Hello,

We sell field equipment to police and fire services from our catalogue. They keep asking for a small hovering drone with a camera and a guard round its rotors, to look over a roof or round a corner before anyone goes in. We expect to sell 100 a year and want the works cost near €3,500 each, without the ground console.

The craft must fit a load bay 1,150 mm wide with its guard on. Take-off mass is 900 g with battery and camera. It should hover on 70 W and stay up for 25 minutes. The camera needs a wide and a narrow view, and must tilt from level to straight down. Crews must be able to change the battery and the camera unit without tools, and other units of up to 200 g will hang in the same place.

It flies outdoors in dry weather and lands on hard, level ground, sinking at up to 1 m/s, without the camera touching. Crews will brush walls with it: a push of 10 N on the guard must not reach a rotor. They also want one switch that cuts all power, within reach from below and clear of the rotors.

Some things are fixed. Our customers own 14.8 V, 2.1 Ah packs of 102 x 34 x 27 mm and 190 g, with an XT30 plug. The console works with a whip aerial on an M4 stud and a limp trailing aerial with an SMA plug (1/4-36 thread).

The craft will be built by a small instrument workshop. It can't cut or cure carbon fibre, and assembly is by hand with simple jigs.

Please send us a design that we can quote from.

Regards,
Purchasing

## Design

**What the brief comes to**

- A craft near 0.97 kg weighs 9.5 N, so each rotor carries about 2.4 N in hover. I want twice that for gusts: 4.8 N a rotor.
- The pack holds 14.8 V x 2.1 Ah = 31 Wh. At 70 W that is 26.6 minutes to empty, so hover power decides the layout.
- With a 200 g unit in place of the 120 g camera, the craft is 1.05 kg. Landing at 1 m/s then brings 0.52 J.

**Lifting a kilogram on 70 watts**

1. *Four rotors, not six.* Inside a 1,150 mm guard, six rotors could be about 337 mm across and sweep 0.54 m². Four could be about 425 mm and sweep 0.57 m². Two more arms with pods and rotors would also add about 180 g.

2. *Rotors of 370 mm, 284 mm from the middle.* Neighbouring tips clear by 32 mm. Estimated shaft power in hover is 4 x 0.044 N m x 220 rad/s = 39 W; losses and electronics bring it to about 67 W. Rotors of 300 mm would need 39 x 370/300 = 48 W at the shafts and break the 70 W limit.

3. *Direct drive.* Gears would add wear and parts. The motor gives 0.032 N m an ampere.
   - Full thrust takes 0.09 N m, or 2.8 A. The current limit of 3.4 A gives 0.11 N m.
   - The continuous rating of 0.07 N m covers hover; full thrust is for short use.
   - Full thrust at 3,000 rpm needs 10 V + 2.8 A x 1.1 ohm = 13.1 V.
   - The stator and magnet ring are bought. The shop turns the base, bell and shaft, which hold the 0.3 mm air gap.
   - Two 3 x 8 x 4 mm shielded bearings carry the shaft. A clip under the lower one passes the thrust through that bearing, the spacer and the upper bearing's outer ring to a lip in the base.

**Arms that stay straight**

4. *Bought carbon tube, 10 mm with a 1 mm wall.* Under 4.8 N it bends 4.8 x 223³ / (3 x 2.9e7) = 0.6 mm. A 6 mm tube with the same wall would bend nearly six times as far. Aluminium tube of the same size would weigh 18 g an arm against 10.5 g. The cable runs inside.

5. *A sandwich hub.* Four aluminium sockets, 13 mm high, stand between two 1 mm phenolic plates, which this shop can rout. Each arm is bonded and pinned in its socket. The housing has clearance holes for the arm screws' heads and its own four screws, so no nylon creeps under the arm screws.

**A guard without a mould**

6. *One hoop, not four rings.* Rings with 20 mm of tip room would not fit the 32 mm between rotors.

7. *Straight carbon rod, sprung to shape.* A moulded hoop would need a tool a metre across, which 100 a year at €3,500 won't carry. A 2.5 mm rod bent to the hoop's radius strains 1.25/508.75 = 0.25%; the spokes, on 330 mm, strain 0.38%. Eight spokes meet the hoop in pairs, 14 degrees each side of an arm. One screw and plate grips each pair at the arm clamp, and another under the pod.

**Landing on the camera's side of the craft**

8. *Sprung loops, not stiff legs.* A leg that gave 1 mm would put about 2 x 0.52 J / 1 mm = 1,040 N into the frame. Four carbon strips of 7 x 1.2 mm, from pod to hub, are estimated at 25 N/mm together. They give 6.9 mm and pass on about 170 N. Strips 15 mm lower would leave only 7.5 mm under the drum. The added height makes a strip about 1.17 times as soft, and 7 mm of width in place of 6 makes up for it.

**A camera that tilts, comes off and hangs soft**

9. *Drum with the servo inside.* Two board cameras sit side by side in a 76 mm drum. The servo's horn lies in one cheek, with no linkage; a hollow pivot in a ball bearing carries the other side and the cables. If the 61 g drum were 10 mm out of balance, it would ask 0.006 N m of a servo rated at 0.08 N m. The drum looks out between two arms, which keeps arms and legs away from the middle of the picture.

10. *Slide and latch.* Two runners sit 17 and 13 mm from the middle, so the unit enters one way round only. The coupling hangs on four silicone balls of 0.4 N/mm: √(1,600/0.12)/2π = 18 Hz, which passes about 0.4 of the 35 Hz hover vibration.

**Power, wires and the dome**

11. The pack lies in a cradle under a thermoformed polycarbonate dome, held by a strap. The dome twists 8 degrees to open. The whip stands on it, with slack in its lead. The trailing aerial screws on under the front of the base.

12. Each arm has its own 3.5 A fuse and a cable of four cores. Four motors at 3.4 A and about 0.5 A for the rest take 14.1 A, within the XT30's 15 A. The toggle switch under the base works transistors that cut every rail.

**How each family is made**

- Nylon shells, clamps and camera mount: powder printed, with 0.8 mm as the usual shell wall. Sixteen shapes would mean sixteen moulds, which the cost aim rules out.
- Arm sockets, sleeves, motor base, bell, shaft and rotor drivers: turned, then milled or drilled. Seats that must run true are cut in one chucking.
- Motor plates and grip plates: laser-cut aluminium.
- Hub plates and drum discs: routed phenolic laminate.
- Bought: carbon parts, motor kits, bearings, servo, cameras, radios, aerials and connectors. Circuit boards are etched and reflowed.

**Assembly and service**

1. Press the upper bearing on the bare shaft, then both into the base. Add spacer, lower bearing and clip. Bond on the stator; press on the bell last, with the anvil under the shaft, so that no press load crosses the balls.
2. Bond socket, spoke clamp and pod cup to each arm in a flat jig. Bond the sleeves into the pod's posts. Plug in the controller and close the pod with three screws, their threads locked.
3. Screw the housing base to the upper hub plate, then the arms between both plates; fit boards, cradle and coupling, and tie the coupling's cord.
4. Bond each guard half on a flat jig, plug the halves together and clamp the spokes. Fit the loops.
5. Build the drum, hang it between its cheeks and latch the unit in.
6. Fit aerials and rotors, then the pack with the switch off, then the dome.

In service the guard comes away in two halves once the grip plates are off. Keyed hubs keep a rotor off the wrong motor.

**Check against the brief**

- Width 1,150 mm: met, about 1,026 mm over the hoop connectors.
- Mass 900 g: missed. The estimate is 969 g, 8% over. I see no cheap way to shed 69 g; can you accept it?
- Hover on 70 W: to be tested; estimated 67 W.
- 25 minutes: to be tested. At 70 W the pack is empty in 26.6 minutes, and a tenth of it must be kept back, which leaves 24. The estimated 67 W would give 0.9 x 31 Wh / 67 W = 25 minutes, with nothing to spare; failing that, would 24 minutes do?
- 200 g units: met for thrust, 19.2 N against 10.3 N of weight. Flight time falls, and the isolators' hold on a hard landing is to be tested. A slack cord through the hub plate and round the coupling catches the unit if they let go. It draws tight after about 16 mm, beyond the 1.2 + 11.2 = 12.4 mm that they stretch if the frame stops dead. Rebound off the loops adds to that; it must be worked out, and the cord lengthened if the sum reaches 16 mm.
- Tilt from level to straight down: met, 0 to 100 degrees.
- Wide and narrow view: met. Both cameras have sensors 4.8 mm wide. A 2.8 mm lens sees 2 x atan(2.4 / 2.8) = 81 degrees, and a 12 mm lens 2 x atan(2.4 / 12) = 23 degrees.
- Changes without tools: met; strap, plugs, twist lock and latch. The latch force is to be tested.
- Landing at 1 m/s: to be tested. The drum's discs stand 22.5 mm over the ground. With 200 g, legs, sag and isolators take 6.9 + 1.2 + 11.2 = 19.3 mm, as 1 N already stretches the soft isolators by 0.6 mm. A drop with 200 g must show that the other 3 mm cover softer strips and balls.
- 10 N on the guard: to be tested. Tips stand 38 mm inside the hoop. In front of a rotor, its 252 mm span between two spokes would give about 13 mm, and the spokes bow as well. The push is to be tried at 15 degrees of lean too, where only 23 mm are left between tip and wall.
- Switch: met for reach; under the base, 64 mm from the middle, while the blades start at 99 mm. The cut itself is to be tested. The switch closes to cut power, so a broken lead can't stop a flight, but it would disable the switch. A resistor of 10 kohm across the contacts lets the power board detect the break and refuse to start the rotors.
- Pack and aerials: met; the cradle leaves 0.3 mm round the pack.
- Dry weather: to be tested. The bearings have shields, not seals, and pods and bells have open vents.
- €3,500: not costed; bought parts, printing and workshop hours must be priced before release. Printed nylon, sprung rod and stock tube serve it.

The design's release waits for the tests, the costing and the open points below, and for your answers on mass and flight time.

Trade-offs, the first three still open:

- The hoop lies 67 mm below the rotors, so past about 30 degrees of lean a tip meets a wall first. The flight board must hold lean to 15 degrees, which isn't in the model yet, at some cost in wind: the tip then gains 67 x tan 15° = 18 mm of its 41 mm, which leaves 23 mm for a 10 N push.
- The frame is estimated to ring at 33 to 35 Hz, next to hover speed. The rotors are bought balanced, but that only lessens the shaking: stiffer arm tubes must move the frequency clear of hover speed, and it must be worked out again.
- A nearly empty pack, at about 13.2 V, leaves no margin at full thrust. The flight board has yet to be given a warning to the crew with a fifth of the pack left, as the next tenth gives 3.1 Wh / 67 W = 2.8 minutes to land. Whether the pack still gives more than 13.2 V at full thrust with a tenth left is to be tested; if it doesn't, more charge must be kept back, and flight time falls.
- Nylon posts alone would creep and let the pod screws relax. Two aluminium sleeves on each screw carry the clamping through the posts, at the cost of 24 small turned parts a craft, and the threads are locked.

design.py (build123d, millimetres) builds the pieces and their assembly, and ends with product, the parts list, where each made piece names the folder of its shop programs. Part 1 of 3:

FILE: design.py
"""Reconnaissance quadcopter: four direct-drive rotors in a guard hoop, with a tilting twin-lens camera."""

from math import atan2, cos, degrees, hypot, radians, sin, sqrt, tan

from build123d import *


# ---------------------------------------------------------------- layout
ARM_Z = 148  # the arms' plane above the feet
ARMS = (0, 90, 180, 270)
ROTOR_R = 284
ROTOR_TURNS = (25, 0, 10, 60)
HEADING = -45  # the craft flies with the camera between two arms
TILT_RANGE = (0, 100)
SHELL = 0.8  # wall of the sintered shells
M2, M2_CORE, M2_CLOSE, M2_CLEAR, M2_BORE, M2_FLATS = 2, 1.6, 2.2, 2.4, 4.4, 4
M3, M3_CORE, M3_CLEAR = 3, 2.5, 3.4
M4, M4_PITCH, M4_CLEAR, M4_FLATS = 4, 0.7, 4.2, 7
PILOT_D, PILOT_DEPTH, BOSS_D = 1.7, 6.5, 4.8  # for thread-forming screws of 2.2
LEAD_IN = 0.3

# ---------------------------------------------------------------- hub and arms
# Woven carbon tube, EI 2.9e7 N mm2.
ARM_D, ARM_WALL = 10, 1
ARM_ROOT, ARM_END = 36, ROTOR_R - 7
ARM_L = ARM_END - ARM_ROOT
ARM_SEAT = 10.3  # bonded seats in sintered pieces
KEY_W, KEY_L, KEY_NOSE = 3, 3, 2.5  # notch that clocks the pod on its wedge key
SOCKET_L, SOCKET_W, SOCKET_H, SOCKET_FLANGE = 25, 19, 13, 4
SOCKET_WAIST, SOCKET_BORE, SOCKET_TAP = 12, 10.1, 6
SOCKET_SCREW_Y = 7.3
SOCKET_HOLES = [(x, y) for x in (SOCKET_FLANGE / 2, SOCKET_L - SOCKET_FLANGE / 2) for y in (-SOCKET_SCREW_Y, SOCKET_SCREW_Y)]
DOWEL_D, DOWEL_L, DOWEL_X = 2, 12, SOCKET_L / 2
GROMMET_D, GROMMET_L, GROMMET_FLANGE, GROMMET_LIP, ARM_CABLE_D = ARM_D - 2 * ARM_WALL + 0.1, 3, 11, 1, 2.5
PLATE_T = 1
PLATE_FLATS, PLATE_REACH, PLATE_LOBE, PLATE_WINDOW, PLATE_CORNER = 90, 63, 22, 58, 3
PLATE_FACE = SOCKET_H / 2 + PLATE_T
BASE_SCREW_AT, BASE_BOSS_H = (46, 12), 6.5  # the housing has its own screws, so that no nylon lies under those of the arms
# Hollow silicone balls of 0.4 N/mm: the camera unit bounces at 18 Hz, which passes 0.4 of the hover's 35 Hz, and it can ride up 5 on landing.
ISOLATOR_PITCH, ISOLATOR_D, ISOLATOR_H, ISOLATOR_WALL = 50, 10, 8, 0.8  # payload face: four holes on a square of 50
ISOLATOR_HOLE, ISOLATOR_FLANGE, ISOLATOR_FLANGE_T, ISOLATOR_BORE = 5, 7.5, 1.5, 2.5
# A slack cord runs through the hub plate and round the coupling. It draws tight when the coupling has dropped by 16, and catches the camera unit if the balls let go.
CORD_W, CORD_T, CORD_X, CORD_Y, CORD_TOP, CORD_HOLE = 2, 0.8, (17.5, 34.5), -15, 5, 2.6
# The flight board's dampers stop shock and the bridges' whine; the rotors' own frequencies pass unamplified, and the gyros' low-pass takes them out.
DAMPER_D, DAMPER_H, DAMPER_STUD, DAMPER_TAP = 8, 6, 6, 4

# ---------------------------------------------------------------- pod; heights from the arm's axis
POD_D, POD_FLOOR, POD_FLOOR_D, POD_BELLY, POD_SEAM = 53, -10, 39, -1, 2
POD_SHOULDER, POD_TOP, POD_MOUTH, POD_GAP = 21, 29, 44.6, 0.2
STUB_D, STUB_FOOT, STUB_DRAIN_D, STUB_DRAIN_X = 27, -16, 3, 7.5
POD_BOSS_D = 12
POD_WEB_T, POD_WEB_FOOT, POD_WEB_TOP = 1.6, POD_FLOOR + SHELL / 2, 1  # cross web from the arm's boss to the two nearer posts
POD_SCREW_R, POD_SCREW_SEAT, POD_POST_D = 18.5, -0.5, 4.6
POST_SLEEVE_D, POST_SLEEVE_SEAT = 3, 3.1  # these sleeves carry the pod screws' pull through the nylon posts
POD_SCREWS = [(POD_SCREW_R * cos(radians(a)), POD_SCREW_R * sin(radians(a))) for a in (0, 120, 240)]
POD_VENT_D, POD_VENT_R = 4, 16.5
ESC_D, ESC_T, ESC_Z = 47, 1, 7.3
PHASE_SOCKET_X, ARM_SOCKET_X = -17.5, 11.5
MOUNT_Z, MOUNT_T, MOUNT_D, MOUNT_ARM, MOUNT_HOLE = 17, 2, 26, 6, 7
LEAD_X, LEAD_NOTCH = -8.9, 5.6
LEAD_LOOP_R, LEAD_LOOP_Z, ARM_LOOP_R = 6, 13.6, 7.5  # service loops of the phase leads and the arm cable

# ---------------------------------------------------------------- motor: outrunner, 12 slots and 14 magnets, inside
MOTOR_Z = MOUNT_Z + MOUNT_T
MOTOR_HOLES = [(8, 0), (0, 9.5), (-8, 0), (0, -9.5)]  # motor face: four M3 on 16 x 19
MOTOR_TURN = 45
FOOT_T, FOOT_ARM, FOOT_HUB, FOOT_FILLET = 3.5, 6, 12, 2.5
SEAT_D, SEAT_H = 10, 5.7
BEARING_D, BEARING_W, INNER_RING_D, OUTER_RING_BORE = 8, 4, 4.4, 6.6  # 693ZZ
SPACER_L, SPACER_D, SPACER_BORE, LIP_T = 3, 7.9, 6.3, 0.8
BEARING_SPAN = 2 * BEARING_W + SPACER_L
# 43 turns a tooth and 8 g of copper give 0.9 ohm between leads, 1.1 hot: full thrust takes 10.05 V + 2.8 A x 1.1 = 13.1 V.
SLOTS, STATOR_D, STACK, TOOTH_W, STATOR_YOKE = 12, 36.4, 3.5, 2.8, 15
COIL_W, COIL_H, COIL_FROM, COIL_TO = (4.2, 6.6), 6.9, 8.4, 16.4
POLES, AIR_GAP, MAGNET_W, MAGNET_H, YOKE_D, YOKE_BORE = 14, 0.3, 6.5, 4.5, 41.3, 39.4
YOKE_H = 7.5  # the steel ring reaches above the magnets, to carry their flux
BELL_D, BELL_Z, BELL_H, BELL_WEB, BELL_EDGE = 43, 24.2, 10.3, 0.9, 0.8
BELL_SEAT, BELL_BORE, BELL_BOSS_D, BELL_BOSS_H, BELL_PRESS = 41.4, 40.8, 7, 6, 2.98
VENTS, VENT_D, VENT_R = 6, 8.5, 15
SHAFT_D, SHAFT_Z, SHAFT_TOP = 3, 17, 51
CLIP_GROOVE, CLIP_D, CLIP_T, CLIP_SLOT = 2.3, 6, 0.6, 0.65  # DIN 6799
FLAT_L, FLAT_AT = 3.4, 1.1
# The shaft's collar stands on the upper bearing, and the bell is pressed home against it.
COLLAR_D, COLLAR_FROM, COLLAR_TO = 4.4, MOTOR_Z + BEARING_SPAN - SHAFT_Z, BELL_Z + BELL_H - BELL_WEB - SHAFT_Z

# ---------------------------------------------------------------- rotor and its driver
DRIVER_Z = BELL_Z + BELL_H
DRIVER_H, DRIVER_D, DRIVER_WAIST, DRIVER_RIM = 17.5, 20, 14, 1
DRIVER_HOLLOW, DRIVER_HOLLOW_H, DRIVER_BORE, SET_SCREW_Z = 12.4, 11, 3.02, 13.5
DRIVER_REAMED, DRIVER_DRILL, DRIVER_DRILLED, DRILL_POINT = 17, 2.8, 17.6, 140
# A spigot with two flats centres and turns the rotor. Its recess is under the hub only, and neither hand goes on the other's spigot.
CW, CCW = -1, 1
HUB_KEYS, HUB_KEY_DEPTH = {CW: (8, 5), CCW: (7, 6)}, 2.6  # diameter and width across the flats
DRIVER_KEYS, DRIVER_KEY_H = {hand: (d - 0.04, flats - 0.1) for hand, (d, flats) in HUB_KEYS.items()}, 2.4
STUD_L, STUD_TIP, STUD_RELIEF_D, STUD_RELIEF_L = 8.4, 0.5, 3.1, 1.4
NUT_H, NUT_HEX_H, NUT_FLANGE_D, NUT_FLANGE_T, NUT_DEPTH = 9.6, 4.6, 9, 0.8, 7.2
ROTOR_D, ROTOR_HUB_D, ROTOR_HUB_H, BLADE_EDGE = 370, 21, 4.4, 0.6
ROTOR_Z = DRIVER_Z + DRIVER_H + ROTOR_HUB_H / 2
# Blade sections at even steps from the axis to the tip: leading edge (y, z), chord in plan, pitch angle, thickness
BLADE = [(6, 0, 12, 0, 2.6), (6.5, 0.9, 14, 10, 2.4), (9, 1.1, 23, 22, 1.8), (12, 1.1, 32, 23, 1.4), (13.5, 0.9, 36, 20, 1.25),
         (13.5, 0.8, 36, 17, 1.15), (13, 0.7, 34, 15, 1.1), (12, 0.7, 32, 13, 1), (11, 0.7, 29, 11.5, 1), (9.5, 0.7, 26, 10.5, 0.95),
         (8, 0.7, 23, 9.5, 0.9), (5.5, 0.6, 18, 8.5, 0.9), (0, 0.2, 9, 8, 0.85)]
CAMBER = 0.04

# ---------------------------------------------------------------- guard
# Straight carbon rod, sprung into its curves at 0.25% (hoop) and 0.38% (spokes) of strain; it breaks at 1.5%.
HOOP_D, ROD_D = 1020, 2.5
HOOP_R, HOOP_Z, HOOP_SEAM, HOOP_GAP = (HOOP_D - ROD_D) / 2, -13, 72.5, 0.1
ROD_SEAT = 2.8
FERRULE_D, FERRULE_L, FERRULE_BORE = 4.4, 22, 2.6  # the sprung rod cocks in this bore and holds by friction
SPOKE_ROOT, SPOKE_Y, SPOKE_LEAD, SPOKE_R, SPOKE_BEND, SPOKE_SHORT = 176, 2.6, 37, 330, 35, 3.5
BEND_END = Vector(SPOKE_ROOT + SPOKE_LEAD + SPOKE_R * sin(radians(SPOKE_BEND)), SPOKE_Y + SPOKE_R * (1 - cos(radians(SPOKE_BEND))))
SPOKE_WAY = Vector(cos(radians(SPOKE_BEND)), sin(radians(SPOKE_BEND)))
SPOKE_RUN = sqrt(BEND_END.dot(SPOKE_WAY) ** 2 + HOOP_R**2 - BEND_END.length**2) - BEND_END.dot(SPOKE_WAY)
KNOT = BEND_END + SPOKE_WAY * SPOKE_RUN
KNOT_ANGLE = degrees(atan2(KNOT.Y, KNOT.X))
TEE_D, TEE_L, TEE_NOSE, TEE_EYE = 4.6, 19, 4, 7
CLAMP_X, CLAMP_L, CLAMP_RING_D, CLAMP_RING_W, CLAMP_POST_W = 171, 21, 13, 3.5, 4.8
CLAMP_BAR_W, CLAMP_BAR_TOP, CLAMP_BAR_FOOT, CLAMP_SCREW_X, CLAMP_RIB_GAP = 10.4, -9.3, -15.4, 12, 3.5
# At the clamp and under the pod, one screw draws a plate against both spokes, which stand proud of their grooves.
GRIP_T, GRIP_PROUD, GRIP_PLAY, GRIP_NUT_Z, GRIP_CORNER = 1.2, 0.3, 0.25, -10.3, 1.5
GRIP_Z = HOOP_Z - ROD_D / 2
CLAMP_PLATE, KEEPER_PLATE = (12, 9.6), (8, 25)

# ---------------------------------------------------------------- landing loops
LOOP_W, LOOP_T = 7, 1.2
LOOP_X, LOOP_TOP, LOOP_SOCKET, LOOP_TAIL = 272, -12, 10, 84.6
LOOP_BENDS = [(150, 25), (58.7, 100), (150, 25)]  # radius, angle
LOOP_LEAD = ARM_Z + LOOP_TOP - LOOP_T / 2 - LOOP_BENDS[1][0] - (LOOP_BENDS[0][0] - LOOP_BENDS[1][0]) * sin(radians(LOOP_BENDS[0][1]))
LOOP_PLAY, LOOP_SOCKET_WALL = 0.3, 1.3
LOOP_POST = 9  # carries the pod's socket up to the arm's boss
SHOE_PAD_L, SHOE_PAD_T, SHOE_RIB = 8, 2, 5
SLEEVE_D, SLEEVE_SEAT, SLEEVE_FLANGE, SLEEVE_FLANGE_T, SLEEVE_LEAD_IN = 4, 3.92, 5.5, 0.8, 0.2  # carries the screw's pull through the shoe
TAB_L, TAB_H, TAB_T, TAB_Z = 34, 6, 3, -25

# ---------------------------------------------------------------- housing; heights from the base's underside
BASE_Z = ARM_Z + PLATE_FACE
BASE_D, BASE_H, BASE_EDGE, BASE_HOLE = 151, 29, 1.5, 48
DOME_Z, DOME_D, DOME_LIP_D, DOME_H, DOME_CROWN_R = 19.5, 155, 168, 98, 99
DOME_WALL, DOME_DRAFT, DOME_SHOULDER, DOME_FOOT = 0.5, 3, 6, 4
CATCHES, CATCH_Z, CATCH_W, CATCH_H, CATCH_PLAY, PEG_D, PEG_SLOT, TWIST = (30, 120, 210, 300), 25, 14, 7, 0.25, 3, 3.4, 8
PEG_L, GROOVE_DEPTH, DETENT_H, DETENT_RAMP, DETENT_AT = 1.95, 1.7, 0.8, 30, 2.3
CATCH_PIP_D, CATCH_PIP_HOLE, CATCH_PIP_Z = 2, 2.1, 3  # places each catch in the dome's wall
STACK_PITCH, STACK_POST_D, STACK_Z = 45, 8, 5.8  # board face: four M3 on a square of 45
INSERT_D, INSERT_L = 4, 4
BOARD_HOLE_M2, BOARD_HOLE_M3 = 2.2, 3.2
POWER_W, POWER_WING, POWER_T, POWER_WINDOW, POWER_CORNER = 68, 8, 1.2, 28, 11
POWER_ARM_R, POWER_LINK_Y, XT30_X, XT30_PITCH = 18.3, 29.7, 37, 5
SWITCH_SOCKET_AT, SWITCH_R, SWITCH_ANGLE = (35.5, 21.5), 64, 33  # main switch, under the back of the base
SWITCH_BODY, SWITCH_LUGS, SWITCH_BUSH, SWITCH_BUSH_L, SWITCH_PITCH, SWITCH_LEVER, SWITCH_NUT = (8.2, 5.2, 8.5), 3, 5, 5.5, 0.5, 8, (7, 1.5)
FLIGHT_W, FLIGHT_T, FLIGHT_CORNER = 54, 1, 4
FLIGHT_Z = STACK_Z + POWER_T + DAMPER_H
FLIGHT_SOCKET_R, FLIGHT_SOCKET_Y = 22.7, 8.5
WAY_PITCH, SOCKET_MOUTH, SOCKET_BACK, PLUG_END, PLUG_H = 1.5, -3.3, 2.8, -5, 2  # Molex Pico-Lock 1.5
PLUG_GRIP = 0.03  # of a plug's contacts in its socket
SMA_AT = (41, -57)  # across and along the line of flight
SMA_D, SMA_PITCH, SMA_HEX, SMA_HOLE, SMA_BARREL, SMA_FLANGE, SMA_TAIL = 6.35, 0.706, 8, 6.6, 12, 2, 5  # SMA, 1/4-36
SMA_NUT_H, SMA_GRIP, SMA_PLUG_H, SMA_BOOT, SMA_BOOT_D = 2, 5, 8, 6, 4.5
CRADLE_TURN, CRADLE_Z, CRADLE_T, CRADLE_LIP = -15, 21.5, 1, 5
CRADLE_SCREWS = [(x, y) for x in (-23, 23) for y in (-48, 48)]
PACK_W, PACK_L, PACK_H, PACK_PLAY = 34, 102, 27, 0.3
STRAP_W, STRAP_T, STRAP_Y = 12, 0.8, 22
ARCH_W, ARCH_H, ARCH_KNEE, ARCH_SPAN, ARCH_T = 8, 76, 45, 40, 1.2
GPS_L, GPS_W, GPS_T, GPS_PATCH, GPS_SCREW_X = 38, 26, 1.2, 25, 16
RADIO_AT, RADIO_L, RADIO_W, RADIO_H, RADIO_EAR, RADIO_SCREW_Y, RADIO_Z = (-32, -22), 26, 20, 5, 1.2, 16, 2.5
WHIP_R, WHIP_Z, WHIP_LEAN, WHIP_HOLE = 69, 72.5, 3.5, 8  # the whip stands on the dome, and turns and lifts with it
WHIP_SEAT_H, WHIP_SADDLE_D, WHIP_SADDLE_T, WHIP_STUD, WHIP_NUT_H = 12, 18, 1.2, 16, 2
WHIP_FOOT_D, WHIP_FOOT_H, WHIP_CONE, WHIP_L, WHIP_WIRE, WHIP_TANG = 7, 2.5, 57, 327, 1.2, 6

# ---------------------------------------------------------------- camera unit; heights from the tilt axis, -y forward
TILT_Z, TILT_Y = 62, 5
DRUM_D, DRUM_L, DRUM_SCREW_R, DRUM_SCREWS = 76, 67, 34.8, (45, 135, 225, 315)
DRUM_RING = 3.5  # depth of the ribs round the drum's ends
LENS_X, LENS_D, LENS_Y, WELL_D, WELL_Y, BEZEL_W, BEZEL_H = 16.5, 14, -35.5, 21, -30, 1.5, 0.6
CAMERA_W, CAMERA_Y, CAMERA_T, CAMERA_SCREW = 22, -14, 1.2, 9
DISC_D, DISC_T, DISC_WINDOW_D, DISC_HUB_D, DISC_SPOKE, DISC_BAR, DISC_FILLET = 79, 1.5, 63, 18, 4, 19, 2
DISC_SPOKES = (40, 160, 280)
STOP_R, STOP_D = 28, 4
CHEEK_X = DRUM_L / 2 + DISC_T + 0.5
CHEEK_D, CHEEK_H, CHEEK_SKIRT, CHEEK_ROUND, CHEEK_SEAM_W, CHEEK_SEAM_H = 78, 22, 17, 11, 0.8, 0.3
NECK_W, NECK_T, NECK_TOP, NECK_KNEE, NECK_FOOT, NECK_EDGE = 30, 12, 65, 50, (33, 14), 4
CHEEK_SCREW_Y, CHEEK_SCREW_Z, CHEEK_GRIP, SPIGOT_D, SPIGOT_BORE = 9, 59, 1.5, 7, 5
PIVOT_D, PIVOT_BORE, PIVOT_COLLAR, PIVOT_COLLAR_L, PIVOT_FLANGE, PIVOT_FLANGE_T, PIVOT_SEAT = 7, 5, 9, 3.5, 12, 1, 9.1
BUSH_BORE, BUSH_PROUD = 4, 0.5  # nylon tube that lines the pivot and keeps the cables off its edges
IDLER_D, IDLER_W, IDLER_RING = 14, 5, 9.2  # 687ZZ
SERVO_L, SERVO_W, SERVO_OFFSET, SERVO_BODY, SERVO_TAB, SERVO_SCREWS = 22.8, 12.2, 5.9, 21, 2.5, 28  # micro servo, 23 x 12
SERVO_PLAY, SERVO_TOP, SERVO_TOWER = 0.3, 3, 7.5
HORN_L, HORN_W, HORN_T, HORN_HUB, HORN_Z = 26, 5, 2, 7, 12.5
BEAM_W, BEAM_T, BEAM_END_H, APRON_H = 28, 1.2, 10, 26
# The runners lie at unequal distances from the middle, so that the unit enters one way round only.
RUNNERS, RUNNER_W, RUNNER_T, RUNNER_STEM, RUNNER_Z, SLIDE_PLAY = ((-1, 17), (1, 13)), 5, 2, 1.5, NECK_TOP + 2, 0.25
RUNNER_FRONT, RUNNER_END, NOSE_L, NOSE_SIDE, NOSE_DROP, FLARE = -20, 42, 3, 1.2, 0.5, 0.9
LATCH_W, LATCH_T, LATCH_BARB_Y, LATCH_END, BARB, CATCH_BAR = 12, 3.5, 24, 42, 0.8, 3  # frees at 4 N and 1.8 of travel
SHELF_W, SHELF_Z, SHELF_RIM, SHELF_CORNER = 94, 59, 5, 4
COUPLING_T, COUPLING_RIM, RAIL_WALL, CUP_D = 2, 10, 1.7, 13.5
COUPLING_TOP = ARM_Z - PLATE_FACE - ISOLATOR_H + COUPLING_T - TILT_Z
SENDER_X, SENDER_Y, SENDER_Z, SENDER_L, SENDER_W, SENDER_H = 25, -31, 45, 32, 14, 12
SENDER_TOWER, SENDER_TOWER_X, SENDER_SCREW_X = (14, 9), 2, 6
SENDER_PORT_X, DRIVER_WAY = -12, 5
RADOME_D, RADOME_L, RADOME_X, RADOME_Z = 27, 19, -12, 48.5

UP = (Align.CENTER, Align.CENTER, Align.MIN)
DOWN = (Align.CENTER, Align.CENTER, Align.MAX)


def profile(points, plane=Plane.XZ):
    """A flat outline through corners (u, v), or (u, v, radius) where a corner is rounded."""
    with BuildSketch(plane) as outline:
        with BuildLine():
            Polyline(*[p[:2] for p in points], close=True)
        make_face()
        for u, v, radius in (p for p in points if len(p) == 3):
            fillet(outline.vertices().sort_by_distance((u, v, 0))[0], radius)
    return outline.sketch


def tube(outside, bore, length, edge=0.0):
    with BuildPart() as part:
        Cylinder(outside / 2, length, align=UP)
        if edge:
            chamfer(part.edges().filter_by(GeomType.CIRCLE), edge)
        Hole(bore / 2)
    return part.part


def square(pitch):
    return [(x * pitch / 2, y * pitch / 2) for x, y in ((1, 1), (-1, 1), (-1, -1), (1, -1))]


def hub_holes():
    return [tuple((Rot(0, 0, a) * Pos(ARM_ROOT + x, y)).position)[:2] for a in ARMS for x, y in SOCKET_HOLES]


def base_screws():
    return [tuple((Rot(0, 0, a) * Pos(*BASE_SCREW_AT)).position)[:2] for a in ARMS]


# ================================================================ hub and arms
def hub_plate_outline():
    with BuildSketch() as outline:
        Rectangle(PLATE_FLATS, PLATE_FLATS, rotation=HEADING)
        Rectangle(2 * PLATE_REACH, 2 * PLATE_REACH, mode=Mode.INTERSECT)
        Rectangle(2 * PLATE_REACH, PLATE_LOBE)
        Rectangle(PLATE_LOBE, 2 * PLATE_REACH)
        fillet(outline.vertices(), PLATE_CORNER)
        Circle(PLATE_WINDOW / 2, mode=Mode.SUBTRACT)
    return outline.sketch


def make_hub_plate():
    with BuildPart() as plate:
        extrude(hub_plate_outline(), PLATE_T)
        with Locations(*hub_holes()):
            Hole(M2_CLOSE / 2)
        with Locations(*base_screws()):
            Hole(M2_CLEAR / 2)
        with Locations(*square(ISOLATOR_PITCH)):
            Hole(ISOLATOR_HOLE / 2)
        with Locations((CORD_X[1] + CORD_T / 2, CORD_Y)):
            Hole(CORD_HOLE / 2)
    return plate.part


def make_arm_socket():
    with BuildPart() as socket:
        with Locations((SOCKET_FLANGE / 2, 0), (SOCKET_L - SOCKET_FLANGE / 2, 0)):
            Box(SOCKET_FLANGE, SOCKET_W, SOCKET_H)
        with Locations(Plane.YZ):
            Cylinder(SOCKET_WAIST / 2, SOCKET_L, align=UP)
            Hole(SOCKET_BORE / 2)
        chamfer(socket.edges().filter_by(GeomType.CIRCLE).sort_by(Axis.X)[-1], LEAD_IN)
        with Locations(*SOCKET_HOLES):
            Hole(M2_CORE / 2)
            with Locations((0, 0, (SOCKET_H - SOCKET_TAP) / 2), (0, 0, (SOCKET_TAP - SOCKET_H) / 2)):
                Cylinder(M2 / 2, SOCKET_TAP, mode=Mode.SUBTRACT)
        with Locations(Pos(DOWEL_X, 0) * Rot(90, 0, 0)):
            Hole(DOWEL_D / 2)
    return socket.part


def make_arm():
    with BuildPart() as arm:
        with BuildSketch(Plane.YZ):
            Circle(ARM_D / 2)
            Circle(ARM_D / 2 - ARM_WALL, mode=Mode.SUBTRACT)
        extrude(amount=ARM_L)
        with Locations(Pos(DOWEL_X, 0) * Rot(90, 0, 0)):
            Hole(DOWEL_D / 2)
        with BuildSketch(Plane.XZ):
            with Locations((ARM_L, 0)):
                SlotOverall(2 * KEY_L, KEY_W)
        extrude(amount=ARM_D, mode=Mode.SUBTRACT)
    return arm.part


# ================================================================ pod
def cup_section(inset):
    r, stub, foot = POD_D / 2 - inset, STUB_D / 2 - inset, STUB_FOOT + inset
    return profile([(0, foot), (stub, foot) if inset else (stub, foot, 1), (stub, POD_FLOOR + inset), (POD_FLOOR_D / 2 + 2 - inset / 2, POD_FLOOR + inset, 4 - inset),
                    (r, POD_BELLY + inset / 4, 8 - inset), (r, POD_SEAM), (0, POD_SEAM)])


def spoke_ways(wall):
    """The two slots in which the spokes pass through the stub, with wall added round them."""
    with BuildPart() as ways:
        with BuildSketch(Plane.XY.offset(HOOP_Z + ROD_D / 2 + wall)):
            with Locations(*[(SPOKE_ROOT + SPOKE_LEAD - ROTOR_R, side * (SPOKE_Y + SPOKE_R)) for side in (-1, 1)]):
                Circle(SPOKE_R + ROD_SEAT / 2 + wall)
                Circle(SPOKE_R - ROD_SEAT / 2 - wall, mode=Mode.SUBTRACT)
            Rectangle(STUB_D + 4, STUB_D + 4, mode=Mode.INTERSECT)
        extrude(amount=POD_FLOOR)
    return ways.part


def grip_room(length):
    """What a grip plate of that length, its screw and its nut need."""
    with BuildPart() as room:
        with Locations((0, 0, GRIP_Z + GRIP_PROUD)):
            Box(length + 2 * GRIP_PLAY, STUB_D + 2, 2 * GRIP_T + 1, align=DOWN)
            Cylinder(M2_CLOSE / 2, GRIP_NUT_Z - GRIP_Z, align=UP)
        with BuildSketch(Plane.XY.offset(GRIP_NUT_Z)):
            RegularPolygon(M2_FLATS / 2 + 0.1, 6, major_radius=False)
        extrude(amount=3)
    return room.part


def loop_socket(length):
    """Outside and slot of a socket for the landing loop's strip, along z from the slot's floor."""
    slot = (LOOP_T + LOOP_PLAY, LOOP_W + LOOP_PLAY)
    with BuildPart() as block:
        with BuildSketch(Plane.XY.offset(-length + LOOP_SOCKET)):
            RectangleRounded(*(s + 2 * LOOP_SOCKET_WALL for s in slot), 1)
        extrude(amount=length)
    with BuildPart() as room:
        Box(*slot, LOOP_SOCKET, align=UP)
        with BuildSketch(Plane.XY.offset(LOOP_SOCKET - 1)):
            Rectangle(*slot)
        with BuildSketch(Plane.XY.offset(LOOP_SOCKET)):
            Rectangle(*(s + 2 * LEAD_IN for s in slot))
        loft()
    return block.part, room.part


def make_pod_cup():
    end = ARM_END - ROTOR_R
    lip = POD_D / 2 - SHELL - 0.25
    post_x, post_y = POD_SCREWS[1]
    block, slot = loop_socket(LOOP_SOCKET + LOOP_POST)
    foot = Pos(LOOP_X - ROTOR_R, 0, LOOP_TOP) * Rot(180, 0, 0)
    with BuildPart() as room:
        revolve(cup_section(SHELL), Axis.Z)
        add(spoke_ways(SHELL), mode=Mode.SUBTRACT)
        with Locations((0, 0, STUB_FOOT)):
            Box(KEEPER_PLATE[0] + 2 * (GRIP_PLAY + SHELL), STUB_D, GRIP_Z + GRIP_PROUD + 2 * SHELL - STUB_FOOT, align=UP, mode=Mode.SUBTRACT)
            Cylinder(M2_FLATS, GRIP_NUT_Z + 1 - STUB_FOOT, align=UP, mode=Mode.SUBTRACT)
    with BuildPart() as cup:
        revolve(cup_section(0), Axis.Z)
        add(room.part, mode=Mode.SUBTRACT)
        add(spoke_ways(0), mode=Mode.SUBTRACT)
        add(grip_room(KEEPER_PLATE[0]), mode=Mode.SUBTRACT)
        revolve(profile([(lip - SHELL, POD_SEAM - 1), (lip + 0.5, POD_SEAM - 2), (lip + 0.5, POD_SEAM), (lip, POD_SEAM),
                         (lip, POD_SEAM + 2), (lip - SHELL, POD_SEAM + 2)]), Axis.Z)
        # arm boss on its rib, the landing loop's socket and the cross web
        with Locations(Plane.YZ.offset(-POD_D / 2 - 0.5)):
            Cylinder(POD_BOSS_D / 2, POD_D / 2 + 0.5 + end + 1, align=UP)
        extrude(profile([(-POD_FLOOR_D / 2, POD_FLOOR + 0.4), (-STUB_D / 2 + 2, POD_FLOOR + 0.4), (end, -ARM_D / 2), (-POD_FLOOR_D / 2 - 3, -ARM_D / 2)]), 0.6, both=True)
        add(foot * block)
        with Locations((post_x, 0, POD_WEB_FOOT)):
            Box(POD_WEB_T, 2 * post_y, POD_WEB_TOP - POD_WEB_FOOT, align=UP)
        with Locations(Plane.YZ.offset(end)):
            Cylinder(ARM_SEAT / 2, POD_D, align=DOWN, mode=Mode.SUBTRACT)
            Cylinder(ARM_D / 2 - 1, 2, align=UP, mode=Mode.SUBTRACT)
        extrude(profile([(end, -KEY_W / 2), (end, KEY_W / 2), (end - KEY_W / 2, KEY_NOSE / 2), (end - KEY_W / 2, -KEY_NOSE / 2)], Plane.XZ.offset(ARM_D / 2 - 0.2)), 0.6, both=True)
        # posts for the controller, with the screws' wells
        with Locations(*[(x, y, POD_FLOOR + 0.5) for x, y in POD_SCREWS]):
            Cylinder(M2_BORE / 2 + SHELL, POD_SCREW_SEAT + 1 - POD_FLOOR, align=UP)
            Cylinder(POD_POST_D / 2, ESC_Z - POD_FLOOR - 0.5, align=UP)
        with Locations(*[(x, y, POD_SCREW_SEAT) for x, y in POD_SCREWS]):
            Cylinder(M2_BORE / 2, 10, align=DOWN, mode=Mode.SUBTRACT)
            Cylinder(POST_SLEEVE_SEAT / 2, 10, align=UP, mode=Mode.SUBTRACT)
        # air inlets and drain
        with Locations((0, 0, POD_FLOOR)), PolarLocations(POD_VENT_R, 2, -60, 240):
            Cylinder(POD_VENT_D / 2, 3, mode=Mode.SUBTRACT)
        with Locations((-STUB_DRAIN_X, 0, STUB_FOOT), (STUB_DRAIN_X, 0, STUB_FOOT)):
            Cylinder(STUB_DRAIN_D / 2, 3, mode=Mode.SUBTRACT)
        add(foot * slot, mode=Mode.SUBTRACT)
    return cup.part


def make_pod_sleeve():
    r, foot, top = POD_D / 2, POD_SEAM + POD_GAP, ESC_Z + ESC_T
    with BuildPart() as sleeve:
        revolve(profile([(r, foot), (r, POD_SHOULDER + 3, 9), (POD_MOUTH / 2 + 1, POD_TOP), (POD_MOUTH / 2, POD_TOP), (POD_MOUTH / 2, POD_TOP - 0.4),
                         (r - SHELL, POD_SHOULDER + 2.7, 9 - SHELL), (r - SHELL, foot)]), Axis.Z)
        with Locations(Plane.YZ):
            Cylinder(POD_BOSS_D / 2 + 0.25, POD_D, align=DOWN, mode=Mode.SUBTRACT)
        with BuildSketch(Plane.XY.offset(top)):
            with PolarLocations(POD_SCREW_R, len(POD_SCREWS)):
                Circle(POD_POST_D / 2)
                Rectangle(r - SHELL / 2 - POD_SCREW_R, 1.2, align=(Align.MIN, Align.CENTER))
                Circle(POST_SLEEVE_SEAT / 2, mode=Mode.SUBTRACT)
        extrude(amount=MOUNT_Z - top)
    return sleeve.part


def make_lower_post_sleeve():
    return tube(POST_SLEEVE_D, M2_CLOSE, ESC_Z - POD_SCREW_SEAT)


def make_upper_post_sleeve():
    return tube(POST_SLEEVE_D, M2_CLOSE, MOUNT_Z - ESC_Z - ESC_T)


def make_controller_board():
    with BuildPart() as board:
        Cylinder(ESC_D / 2, ESC_T, align=UP)
        with Locations(*POD_SCREWS):
            Hole(BOARD_HOLE_M2 / 2)
    return board.part


def motor_screws():
    return [tuple((Rot(0, 0, MOTOR_TURN) * Pos(x, y)).position)[:2] for x, y in MOTOR_HOLES]


def motor_plate_outline():
    with BuildSketch() as outline:
        Circle(MOUNT_D / 2)
        with PolarLocations(POD_SCREW_R / 2, len(POD_SCREWS)):
            SlotCenterToCenter(POD_SCREW_R, MOUNT_ARM)
        with Locations((-MOUNT_D / 2, 0)):
            SlotCenterToCenter(MOUNT_D + 2 * LEAD_X - 2, LEAD_NOTCH, mode=Mode.SUBTRACT)
        fillet([v for v in outline.vertices() if abs(hypot(v.X, v.Y) - MOUNT_D / 2) < 0.01], 1.5)
        Circle(MOUNT_HOLE / 2, mode=Mode.SUBTRACT)
        with Locations(*motor_screws()):
            Circle(M3_CLEAR / 2, mode=Mode.SUBTRACT)
    return outline.sketch


def make_motor_plate():
    with BuildPart() as plate:
        extrude(motor_plate_outline(), MOUNT_T)
        with Locations(*POD_SCREWS):
            Hole(M2 / 2)
    return plate.part


# ================================================================ motor
def motor_foot_outline():
    with BuildSketch() as outline:
        SlotCenterToCenter(2 * MOTOR_HOLES[0][0], FOOT_ARM)
        SlotCenterToCenter(2 * MOTOR_HOLES[1][1], FOOT_ARM, rotation=90)
        Circle(FOOT_HUB / 2 + 0.2)
        fillet([v for v in outline.vertices() if hypot(v.X, v.Y) < FOOT_HUB / 2 + 0.3], FOOT_FILLET)
    return outline.sketch


def make_motor_base():
    with BuildPart() as base:
        extrude(motor_foot_outline(), FOOT_T)
        Cylinder(FOOT_HUB / 2, SEAT_H, align=UP)
        Cylinder(SEAT_D / 2, BEARING_SPAN + LIP_T, align=UP)
        chamfer(base.edges().sort_by(Axis.Z)[-1], LEAD_IN)
        revolve(profile([(0, 0), (BEARING_D / 2 + LEAD_IN, 0), (BEARING_D / 2, LEAD_IN), (BEARING_D / 2, BEARING_SPAN), (0, BEARING_SPAN)]), Axis.Z, mode=Mode.SUBTRACT)
        Hole(OUTER_RING_BORE / 2)
        with Locations(*MOTOR_HOLES):
            Hole(M3 / 2)
    return base.part


def make_bearing_spacer():
    return tube(SPACER_D, SPACER_BORE, SPACER_L)


def make_outer_ring(outside, inner_ring, race, width):
    with BuildPart() as ring:
        shield = inner_ring / 2 + 0.05
        revolve(profile([(outside / 2, 0), (outside / 2, width), (race / 2, width), (race / 2, width - 0.3), (shield, width - 0.3),
                         (shield, 0.3), (race / 2, 0.3), (race / 2, 0)]), Axis.Z)
    return ring.part


def make_stator():
    with BuildPart() as stator:
        with BuildSketch():
            Circle(STATOR_D / 2)
            Circle(STATOR_D / 2 - 1.2, mode=Mode.SUBTRACT)
            with PolarLocations(STATOR_D / 2, SLOTS, 180 / SLOTS):
                Rectangle(4, 2, mode=Mode.SUBTRACT)
            with PolarLocations(0, SLOTS):
                Rectangle(STATOR_D / 2 - 0.6, TOOTH_W, align=(Align.MIN, Align.CENTER))
            Circle(STATOR_YOKE / 2)
            Circle(SEAT_D / 2 + 0.025, mode=Mode.SUBTRACT)
        extrude(amount=STACK)
    return stator.part


def make_winding():
    with BuildPart() as coil:
        for x, width in zip((COIL_FROM, COIL_TO), COIL_W):
            with BuildSketch(Plane.YZ.offset(x)):
                RectangleRounded(width, COIL_H, 1.5)
        loft()
        Box(STATOR_D, TOOTH_W, STACK, mode=Mode.SUBTRACT)
    with BuildPart() as winding:
        add([Rot(0, 0, k * 360 / SLOTS) * coil.part for k in range(SLOTS)])
        revolve(profile([(COIL_FROM + 0.4, -COIL_H / 2 - 0.2), (COIL_FROM + 2, -COIL_H / 2 - 0.2), (COIL_FROM + 2, -COIL_H / 2 + 0.8), (COIL_FROM + 0.4, -COIL_H / 2 + 0.8)]), Axis.Z)
    return winding.part


def make_magnet_ring():
    with BuildPart() as ring:
        with BuildSketch():
            with PolarLocations(STATOR_D / 2 + AIR_GAP, POLES):
                Rectangle(1.4, MAGNET_W, align=(Align.MIN, Align.CENTER))
        extrude(amount=MAGNET_H)
        add(tube(YOKE_D, YOKE_BORE, YOKE_H))
    return ring.part


def make_bell():
    r, web, top = BELL_D / 2, BELL_H - BELL_WEB, BELL_H + BELL_BOSS_H
    with BuildPart() as bell:
        revolve(profile([(BELL_SEAT / 2, 0), (r, 0), (r, BELL_H - BELL_EDGE), (r - BELL_EDGE, BELL_H), (BELL_BOSS_D / 2, BELL_H),
                         (BELL_BOSS_D / 2, top - LEAD_IN), (BELL_BOSS_D / 2 - LEAD_IN, top), (BELL_PRESS / 2, top), (BELL_PRESS / 2, web),
                         (BELL_BORE / 2, web), (BELL_BORE / 2, YOKE_H), (BELL_SEAT / 2, YOKE_H)]), Axis.Z)
        with PolarLocations(VENT_R, VENTS):
            Hole(VENT_D / 2)
    return bell.part


def make_motor_shaft():
    r, groove, length = SHAFT_D / 2, MOTOR_Z - SHAFT_Z, SHAFT_TOP - SHAFT_Z
    with BuildPart() as shaft:
        revolve(profile([(0, 0), (r - LEAD_IN, 0), (r, LEAD_IN), (r, groove - CLIP_SLOT), (CLIP_GROOVE / 2, groove - CLIP_SLOT),
                         (CLIP_GROOVE / 2, groove), (r, groove), (r, COLLAR_FROM), (COLLAR_D / 2, COLLAR_FROM), (COLLAR_D / 2, COLLAR_TO), (r, COLLAR_TO),
                         (r, length - LEAD_IN), (r - LEAD_IN, length), (0, length)]), Axis.Z)
        with Locations((0, FLAT_AT, DRIVER_Z + SET_SCREW_Z - SHAFT_Z)):
            Box(SHAFT_D, SHAFT_D, FLAT_L, align=(Align.CENTER, Align.MIN, Align.CENTER), mode=Mode.SUBTRACT)
    return shaft.part


def make_clip():
    with BuildPart() as clip:
        with BuildSketch():
            Circle(CLIP_D / 2)
            Circle(CLIP_GROOVE / 2, mode=Mode.SUBTRACT)
            Rectangle(CLIP_D, CLIP_GROOVE - 0.35, align=(Align.MIN, Align.CENTER), mode=Mode.SUBTRACT)
        extrude(amount=CLIP_T)
    return clip.part


# ================================================================ rotor
def driver(hand):
    rim, waist, stud = DRIVER_D / 2, DRIVER_WAIST / 2, M4 / 2
    spigot, flats = (size / 2 for size in DRIVER_KEYS[hand])
    neck = DRIVER_H + DRIVER_KEY_H
    top, point = neck + STUD_L, DRIVER_DRILLED + DRIVER_DRILL / 2 / tan(radians(DRILL_POINT / 2))
    with BuildPart() as part:
        revolve(profile([(DRIVER_HOLLOW / 2, 0), (rim, 0), (rim, DRIVER_RIM), (waist, DRIVER_RIM), (waist, DRIVER_H - DRIVER_RIM),
                         (rim, DRIVER_H - DRIVER_RIM), (rim, DRIVER_H), (spigot, DRIVER_H), (spigot, neck - LEAD_IN), (spigot - LEAD_IN, neck),
                         (STUD_RELIEF_D / 2, neck), (STUD_RELIEF_D / 2, neck + STUD_RELIEF_L), (stud, neck + STUD_RELIEF_L), (stud, top - STUD_TIP), (stud - STUD_TIP, top), (0, top),
                         (0, point), (DRIVER_DRILL / 2, DRIVER_DRILLED), (DRIVER_DRILL / 2, DRIVER_REAMED), (DRIVER_BORE / 2, DRIVER_REAMED),
                         (DRIVER_BORE / 2, DRIVER_HOLLOW_H), (DRIVER_HOLLOW / 2, DRIVER_HOLLOW_H)]), Axis.Z)
        with Locations((0, 0, DRIVER_H)), PolarLocations(flats, 2, 90):
            Box(rim, 2 * rim, DRIVER_KEY_H, align=(Align.MIN, Align.CENTER, Align.MIN), mode=Mode.SUBTRACT)
        with Locations(Pos(0, 0, SET_SCREW_Z) * Rot(-90, 0, 0)):
            Cylinder(M3 / 2, rim, align=UP, mode=Mode.SUBTRACT)
    return part.part


def make_rotor_driver_cw():
    return driver(CW)


def make_rotor_driver_ccw():
    return driver(CCW)


def make_rotor_nut():
    with BuildPart() as nut:
        revolve(profile([(0, 0), (NUT_FLANGE_D / 2, 0), (NUT_FLANGE_D / 2, NUT_FLANGE_T), (M4_FLATS / 2 - 0.2, NUT_FLANGE_T), (M4_FLATS / 2 - 0.2, NUT_H, 3.2), (0, NUT_H)]), Axis.Z)
        with BuildSketch():
            RegularPolygon(M4_FLATS / 2, 6, major_radius=False)
        extrude(amount=NUT_HEX_H)
        Cylinder(M4 / 2, NUT_DEPTH, align=UP, mode=Mode.SUBTRACT)
    return nut.part


def blade_line(k, side, hand):
    """Control points of section k from leading to trailing edge: side 1 its back, -1 its face."""
    y, z, chord, pitch, thickness = BLADE[k]
    drop, arch, swell = chord * tan(radians(pitch)), CAMBER * chord * 4 / 3 * min(k, 2) / 2, (thickness - BLADE_EDGE) / 2
    return [Vector(ROTOR_D / 2 * k / (len(BLADE) - 1), hand * (y - chord * i / 3), z - drop * i / 3 + arch * (0 < i < 3) + side * (BLADE_EDGE / 2 + swell * full))
            for i, full in enumerate((0, 1.7, 0.9, 0))]


def rotor(hand):
    sections = []
    for k in range(len(BLADE)):
        back, face = blade_line(k, 1, hand), blade_line(k, -1, hand)
        sections.append(Face(Wire([Edge.make_bezier(*back), Edge.make_line(back[-1], face[-1]), Edge.make_bezier(*face[::-1]), Edge.make_line(face[0], back[0])])))
    with BuildPart() as part:
        Cylinder(ROTOR_HUB_D / 2, ROTOR_HUB_H, rotation=(0, 0, 90))
        blade = loft(sections, mode=Mode.PRIVATE)
        add(blade)
        add(Rot(0, 0, 180) * blade)
        Hole(M4_CLEAR / 2)
        with BuildSketch(Plane.XY.offset(-ROTOR_HUB_H / 2)):
            Circle(HUB_KEYS[hand][0] / 2)
            Rectangle(ROTOR_HUB_D, HUB_KEYS[hand][1], mode=Mode.INTERSECT)
        extrude(amount=HUB_KEY_DEPTH, mode=Mode.SUBTRACT)
    return part.part


def make_rotor_ccw():
    return rotor(CCW)


def make_rotor_cw():
    return rotor(CW)


# ================================================================ guard
def bent_rod(path):
    with BuildPart() as rod:
        with BuildSketch(Plane(path @ 0, z_dir=path % 0)):
            Circle(ROD_D / 2)
        sweep(path=path)
    return rod.part


def make_hoop_half():
    with BuildLine() as path:
        JernArc((HOOP_R, 0), (0, 1), HOOP_R, 180 - HOOP_GAP)
    return bent_rod(path.wire())


def make_spoke():
    with BuildLine() as path:
        lead = Line((0, 0), (SPOKE_LEAD, 0))
        bow = JernArc(lead @ 1, lead % 1, SPOKE_R, SPOKE_BEND)
        PolarLine(bow @ 1, SPOKE_RUN - SPOKE_SHORT, SPOKE_BEND)
    return bent_rod(path.wire())


def make_ferrule():
    with BuildPart() as ferrule:
        add(tube(FERRULE_D, FERRULE_BORE, FERRULE_L))
        chamfer(ferrule.edges().filter_by(GeomType.CIRCLE).group_by(SortBy.RADIUS)[0], LEAD_IN)
    return ferrule.part


def make_hoop_connector():
    eye = Rot(0, 0, KNOT_ANGLE - SPOKE_BEND) * Rot(90, 0, 0)
    with BuildPart() as tee:
        revolve(profile([(TEE_NOSE, 0), (TEE_NOSE, TEE_D / 2, 1.5), (-TEE_L + 0.3, TEE_D / 2), (-TEE_L, TEE_D / 2 - 0.2), (-TEE_L, ROD_SEAT / 2),
                         (-SPOKE_SHORT, ROD_SEAT / 2), (-SPOKE_SHORT, 0)], Plane.XY), Axis.X)
        with Locations(eye):
            Cylinder(TEE_D / 2 + 0.2, TEE_EYE)
            Hole(ROD_SEAT / 2)
    return tee.part


def make_spoke_clamp():
    with BuildPart() as clamp:
        with BuildSketch(Plane.YZ, Plane.YZ.offset(CLAMP_L - CLAMP_RING_W)):
            Circle(CLAMP_RING_D / 2)
            Rectangle(CLAMP_POST_W, -HOOP_Z, align=(Align.CENTER, Align.MAX))
            Circle(ARM_SEAT / 2, mode=Mode.SUBTRACT)
        extrude(amount=CLAMP_RING_W)
        with BuildSketch(Plane.YZ):
            with Locations((0, CLAMP_BAR_TOP)):
                RectangleRounded(CLAMP_BAR_W, CLAMP_BAR_TOP - CLAMP_BAR_FOOT, 1, align=(Align.CENTER, Align.MAX))
        extrude(amount=CLAMP_L)
        with BuildSketch(Plane.YZ.offset(SPOKE_ROOT - CLAMP_X)):  # grooves, open downward
            with Locations(*[(side * SPOKE_Y, HOOP_Z + ROD_D / 2 - 2 * ROD_SEAT) for side in (-1, 1)]):
                SlotOverall(4 * ROD_SEAT, ROD_SEAT, rotation=90)
        extrude(amount=CLAMP_L, mode=Mode.SUBTRACT)
        with Locations((CLAMP_SCREW_X, 0, HOOP_Z + ROD_D / 2)):  # the rib between them stops short of the screw
            Box(CLAMP_RIB_GAP, 2 * SPOKE_Y, 2 * ROD_SEAT, align=DOWN, mode=Mode.SUBTRACT)
        add(Pos(CLAMP_SCREW_X, 0) * grip_room(CLAMP_PLATE[0]), mode=Mode.SUBTRACT)
    return clamp.part


def grip_plate_outline(size):
    with BuildSketch() as outline:
        RectangleRounded(*size, GRIP_CORNER)
        Circle(M2_CLEAR / 2, mode=Mode.SUBTRACT)
    return outline.sketch


def grip_plate(size):
    with BuildPart() as plate:
        extrude(grip_plate_outline(size), GRIP_T)
    return plate.part


def make_clamp_plate():
    return grip_plate(CLAMP_PLATE)


def make_keeper_plate():
    return grip_plate(KEEPER_PLATE)


# ================================================================ landing gear
def loop_path():
    """The strip's centre line, from its end in the pod."""
    with BuildLine() as path:
        last = Line((0, 0), (0, -LOOP_LEAD))
        for radius, angle in LOOP_BENDS:
            last = JernArc(last @ 1, last % 1, radius, -angle)
        Line(last @ 1, last @ 1 + (last % 1) * LOOP_TAIL)
    return Plane.XZ * path.wire()


def make_landing_loop():
    path = loop_path()
    with BuildPart() as loop:
        with BuildSketch():
            Rectangle(LOOP_T, LOOP_W)
        sweep(path=path)
    return loop.part


def make_loop_shoe():
    path, pad = loop_path(), Vector(ARM_ROOT + SOCKET_HOLES[-1][0], 0, -PLATE_FACE)
    end = Plane(path @ 1 + Vector(LOOP_X, 0, LOOP_TOP) - pad, x_dir=(path % 1).cross(Vector(0, 1, 0)), z_dir=-(path % 1))
    block, slot = loop_socket(LOOP_SOCKET + 2)
    top, low = end.from_local_coords((0, 0, -1.5)), end.from_local_coords((0, 0, 6))
    with BuildPart() as shoe:
        with BuildSketch():
            RectangleRounded(SHOE_PAD_L, PLATE_LOBE, 2)
        extrude(amount=-SHOE_PAD_T)
        extrude(profile([(-SHOE_PAD_L / 2, 0), (SHOE_PAD_L, 0), (top.X, top.Z), (low.X, low.Z), (SHOE_PAD_L, -SHOE_RIB), (-SHOE_PAD_L / 2, -SHOE_PAD_T)]), SHOE_RIB / 2, both=True)
        add(end * block)
        add(end * slot, mode=Mode.SUBTRACT)
        with Locations((0, -SOCKET_SCREW_Y), (0, SOCKET_SCREW_Y)):
            Hole(SLEEVE_SEAT / 2)
    return shoe.part


def make_shoe_sleeve():
    r = SLEEVE_D / 2
    with BuildPart() as sleeve:
        revolve(profile([(M2_CLOSE / 2, -SLEEVE_FLANGE_T), (SLEEVE_FLANGE / 2, -SLEEVE_FLANGE_T), (SLEEVE_FLANGE / 2, 0), (r, 0), (r, SHOE_PAD_T - SLEEVE_LEAD_IN),
                         (r - SLEEVE_LEAD_IN, SHOE_PAD_T), (M2_CLOSE / 2, SHOE_PAD_T)]), Axis.Z)
    return sleeve.part


def make_marker_tab():
    with BuildPart() as tab:
        with BuildSketch():
            RectangleRounded(LOOP_T + LOOP_PLAY + 2, LOOP_W + LOOP_PLAY + 2, 1)
            with Locations((0, TAB_L / 2)):
                SlotOverall(TAB_L, TAB_T - 1, rotation=90)
            Rectangle(LOOP_T + LOOP_PLAY, LOOP_W + LOOP_PLAY, mode=Mode.SUBTRACT)
        extrude(amount=TAB_H / 2, both=True)
    return tab.part


# ================================================================ housing
def sma_places():
    return [Rot(0, 0, HEADING) * Pos(side * SMA_AT[0], SMA_AT[1]) * Rot(0, 0, side * degrees(atan2(SMA_AT[0], -SMA_AT[1]))) for side in (-1, 1)]


def switch_place():
    return Rot(0, 0, SWITCH_ANGLE) * Pos(SWITCH_R, 0, SHELL)

def make_housing_base():
    r = BASE_D / 2
    posts = [Rot(0, 0, CRADLE_TURN) * Pos(x, y) for x, y in CRADLE_SCREWS]
    with BuildPart() as base:
        revolve(profile([(BASE_HOLE / 2, 0), (r, 0, BASE_EDGE), (r, BASE_H), (r - SHELL, BASE_H), (r - SHELL, SHELL, BASE_EDGE - SHELL), (BASE_HOLE / 2, SHELL)]), Axis.Z)
        with Locations(*square(STACK_PITCH)):
            Cylinder(STACK_POST_D / 2, STACK_Z, align=UP)
            with Locations((0, 0, STACK_Z)):
                Hole(INSERT_D / 2, STACK_Z)
        with PolarLocations(STACK_PITCH / sqrt(2) + STACK_POST_D / 2 - 0.5, 4, 45):
            Box(r - SHELL / 2 - STACK_PITCH / sqrt(2) - STACK_POST_D / 2 + 0.5, SHELL, 4, align=(Align.MIN, Align.CENTER, Align.MIN))
        with Locations(*posts):
            Cylinder(BOSS_D / 2 + 0.2, CRADLE_Z, align=UP)
            with Locations((0, 0, CRADLE_Z)):
                Hole(PILOT_D / 2, PILOT_DEPTH)
        with Locations(*hub_holes()):  # the arms' screws pass through, and bear on the hub plate
            Cylinder(M2_BORE / 2, 2 * SHELL, mode=Mode.SUBTRACT)
        with Locations(*base_screws()):
            Cylinder(BOSS_D / 2 + 0.2, BASE_BOSS_H, align=UP)
            Cylinder(PILOT_D / 2, BASE_BOSS_H, align=UP, mode=Mode.SUBTRACT)
        with Locations(switch_place()):  # the switch stands between two ribs
            Cylinder(SWITCH_BUSH / 2 + 0.1, 2 * SHELL, mode=Mode.SUBTRACT)
            with GridLocations(0, SWITCH_BODY[1] + 1.5, 1, 2):
                Box(SWITCH_BODY[0], 1, 2, align=UP)
        with Locations(*sma_places()):
            Cylinder(SMA_HOLE / 2, 2 * SHELL, mode=Mode.SUBTRACT)
        # twist lock: a groove round the wall and its way in from the rim, in a thickened patch
        floor, low = r - GROOVE_DEPTH, CATCH_Z - PEG_SLOT / 2
        patch = revolve(profile([(r - SHELL / 2, low - 3), (r - SHELL / 2, BASE_H), (floor - SHELL, BASE_H), (floor - SHELL, low - SHELL)]), Axis.Z, TWIST + 6, mode=Mode.PRIVATE)
        run = revolve(profile([(floor, low), (r + 1, low), (r + 1, low + PEG_SLOT), (floor, low + PEG_SLOT)]), Axis.Z, TWIST, mode=Mode.PRIVATE)
        for a in CATCHES:
            add(Rot(0, 0, a - 3) * patch)
            add(Rot(0, 0, a) * run, mode=Mode.SUBTRACT)
            with Locations(Rot(0, 0, a) * Pos(floor - 0.05, 0, CATCH_Z) * Rot(0, 90, 0)):
                Cylinder(PEG_SLOT / 2 + 0.02, 4, align=UP, mode=Mode.SUBTRACT)
            with Locations(Rot(0, 0, a + TWIST) * Pos(floor - 0.05, 0, low)):
                Box(4, PEG_SLOT + 0.6, BASE_H, align=(Align.MIN, Align.CENTER, Align.MIN), mode=Mode.SUBTRACT)
            flank = (DETENT_H + 0.2) / tan(radians(DETENT_RAMP))  # the peg springs over this ridge
            ridge = profile([(floor - 0.2, -flank), (floor + DETENT_H, 0), (floor - 0.2, flank)], Plane.XY.offset(CATCH_Z))
            extrude(Rot(0, 0, a + DETENT_AT) * ridge, PEG_SLOT / 2 + 0.5, both=True)
    return base.part


def dome_section(grow, lip=DOME_LIP_D / 2, floor=-1):
    """The room under the dome, widened by grow."""
    lean, centre, crown = tan(radians(DOME_DRAFT)), DOME_H - DOME_CROWN_R, DOME_CROWN_R + grow
    foot = DOME_D / 2 + grow
    a, b, c = 1 + lean**2, foot * lean + centre, foot**2 + centre**2 - crown**2
    z = (b + sqrt(b * b - a * c)) / a
    heel, shoulder = (foot - grow * lean, grow), (foot - z * lean, z)
    with BuildSketch(Plane.XZ) as section:
        with BuildLine():
            Polyline((0, DOME_H + grow), (0, floor), (lip, floor), (lip, grow), heel, shoulder)
            RadiusArc(shoulder, (0, DOME_H + grow), -crown)
        make_face()
        fillet(section.vertices().sort_by_distance((*shoulder, 0))[0], DOME_SHOULDER + grow)
        fillet(section.vertices().sort_by_distance((*heel, 0))[0], DOME_FOOT - grow)
    return section.sketch


def whip_place():
    """The whip's foot, in the dome's coordinates."""
    return Rot(0, 0, CRADLE_TURN) * Pos(-WHIP_R, 0, WHIP_Z) * Rot(0, -WHIP_LEAN, 0)


def dome_wall(z):
    """The dome's inner radius at a height over its lip."""
    return DOME_D / 2 - z * tan(radians(DOME_DRAFT))


def catch_pips():
    z = CATCH_Z + CATCH_PIP_Z - DOME_Z
    return [Rot(0, 0, a) * Pos(dome_wall(z), 0, z) * Rot(0, 90, 0) for a in CATCHES]


def make_dome():
    with BuildPart() as dome:
        revolve(dome_section(DOME_WALL) - dome_section(0), Axis.Z)
        with Locations(whip_place()):
            Cylinder(WHIP_HOLE / 2, 2 * WHIP_SEAT_H, mode=Mode.SUBTRACT)
        with Locations(*catch_pips()):
            Cylinder(CATCH_PIP_HOLE / 2, 4 * DOME_WALL, mode=Mode.SUBTRACT)
    return dome.part


def make_whip_seat():
    """A boss through the dome's hole, on a saddle that is bonded under its shoulder."""
    inward = whip_place().inverse()
    room, core = (inward * Rot(0, 0, CRADLE_TURN) * revolve(dome_section(-t, floor=-3), Axis.Z) for t in (0, WHIP_SADDLE_T))
    with BuildPart() as seat:
        with Locations((0, 0, 1 - WHIP_SEAT_H)):
            Cylinder(WHIP_SADDLE_D / 2, 2 * WHIP_SEAT_H, align=UP)
        add(core, mode=Mode.SUBTRACT)
        with Locations((0, 0, -WHIP_SEAT_H)):
            Cylinder(WHIP_HOLE / 2 + 0.5, 2 * WHIP_SEAT_H, align=UP)
        add(room, mode=Mode.INTERSECT)
        Cylinder(WHIP_HOLE / 2 - 0.1, WHIP_SEAT_H, align=DOWN)
        Cylinder(WHIP_HOLE / 2 - 0.1, WHIP_SEAT_H, align=UP, mode=Mode.SUBTRACT)
        Hole(M4_CLEAR / 2)
    return seat.part


def make_dome_catch():
    z, inner = CATCH_Z - DOME_Z, BASE_D / 2 + CATCH_PLAY
    wall = lambda h: dome_wall(z + h)
    span = degrees(CATCH_W / inner)
    with BuildPart() as catch:
        pad = profile([(inner, -PEG_D / 2), (wall(-PEG_D / 2), -PEG_D / 2), (wall(CATCH_H - PEG_D / 2), CATCH_H - PEG_D / 2), (inner, CATCH_H - PEG_D / 2)])
        revolve(Rot(0, 0, -span / 2) * pad, Axis.Z, span)
        with Locations(Plane.YZ.offset(inner + 0.5)):
            Cylinder(PEG_D / 2 - 0.01, PEG_L + 0.5, align=DOWN)
        with Locations(Pos(wall(CATCH_PIP_Z), 0, CATCH_PIP_Z) * Rot(0, 90, 0)):
            Cylinder(CATCH_PIP_D / 2, 2 * DOME_WALL)
    return catch.part


def make_power_board():
    with BuildPart() as board:
        with BuildSketch():
            with Locations((POWER_WING / 2, 0)):
                RectangleRounded(POWER_W + POWER_WING, POWER_W, POWER_CORNER)
            Circle(POWER_WINDOW / 2, mode=Mode.SUBTRACT)
        extrude(amount=POWER_T)
        with Locations(*square(STACK_PITCH)):
            Hole(BOARD_HOLE_M3 / 2)
    return board.part


def make_flight_board():
    with BuildPart() as board:
        with BuildSketch():
            RectangleRounded(FLIGHT_W, FLIGHT_W, FLIGHT_CORNER)
        extrude(amount=FLIGHT_T)
        with Locations(*square(STACK_PITCH)):
            Hole(BOARD_HOLE_M3 / 2)
    return board.part
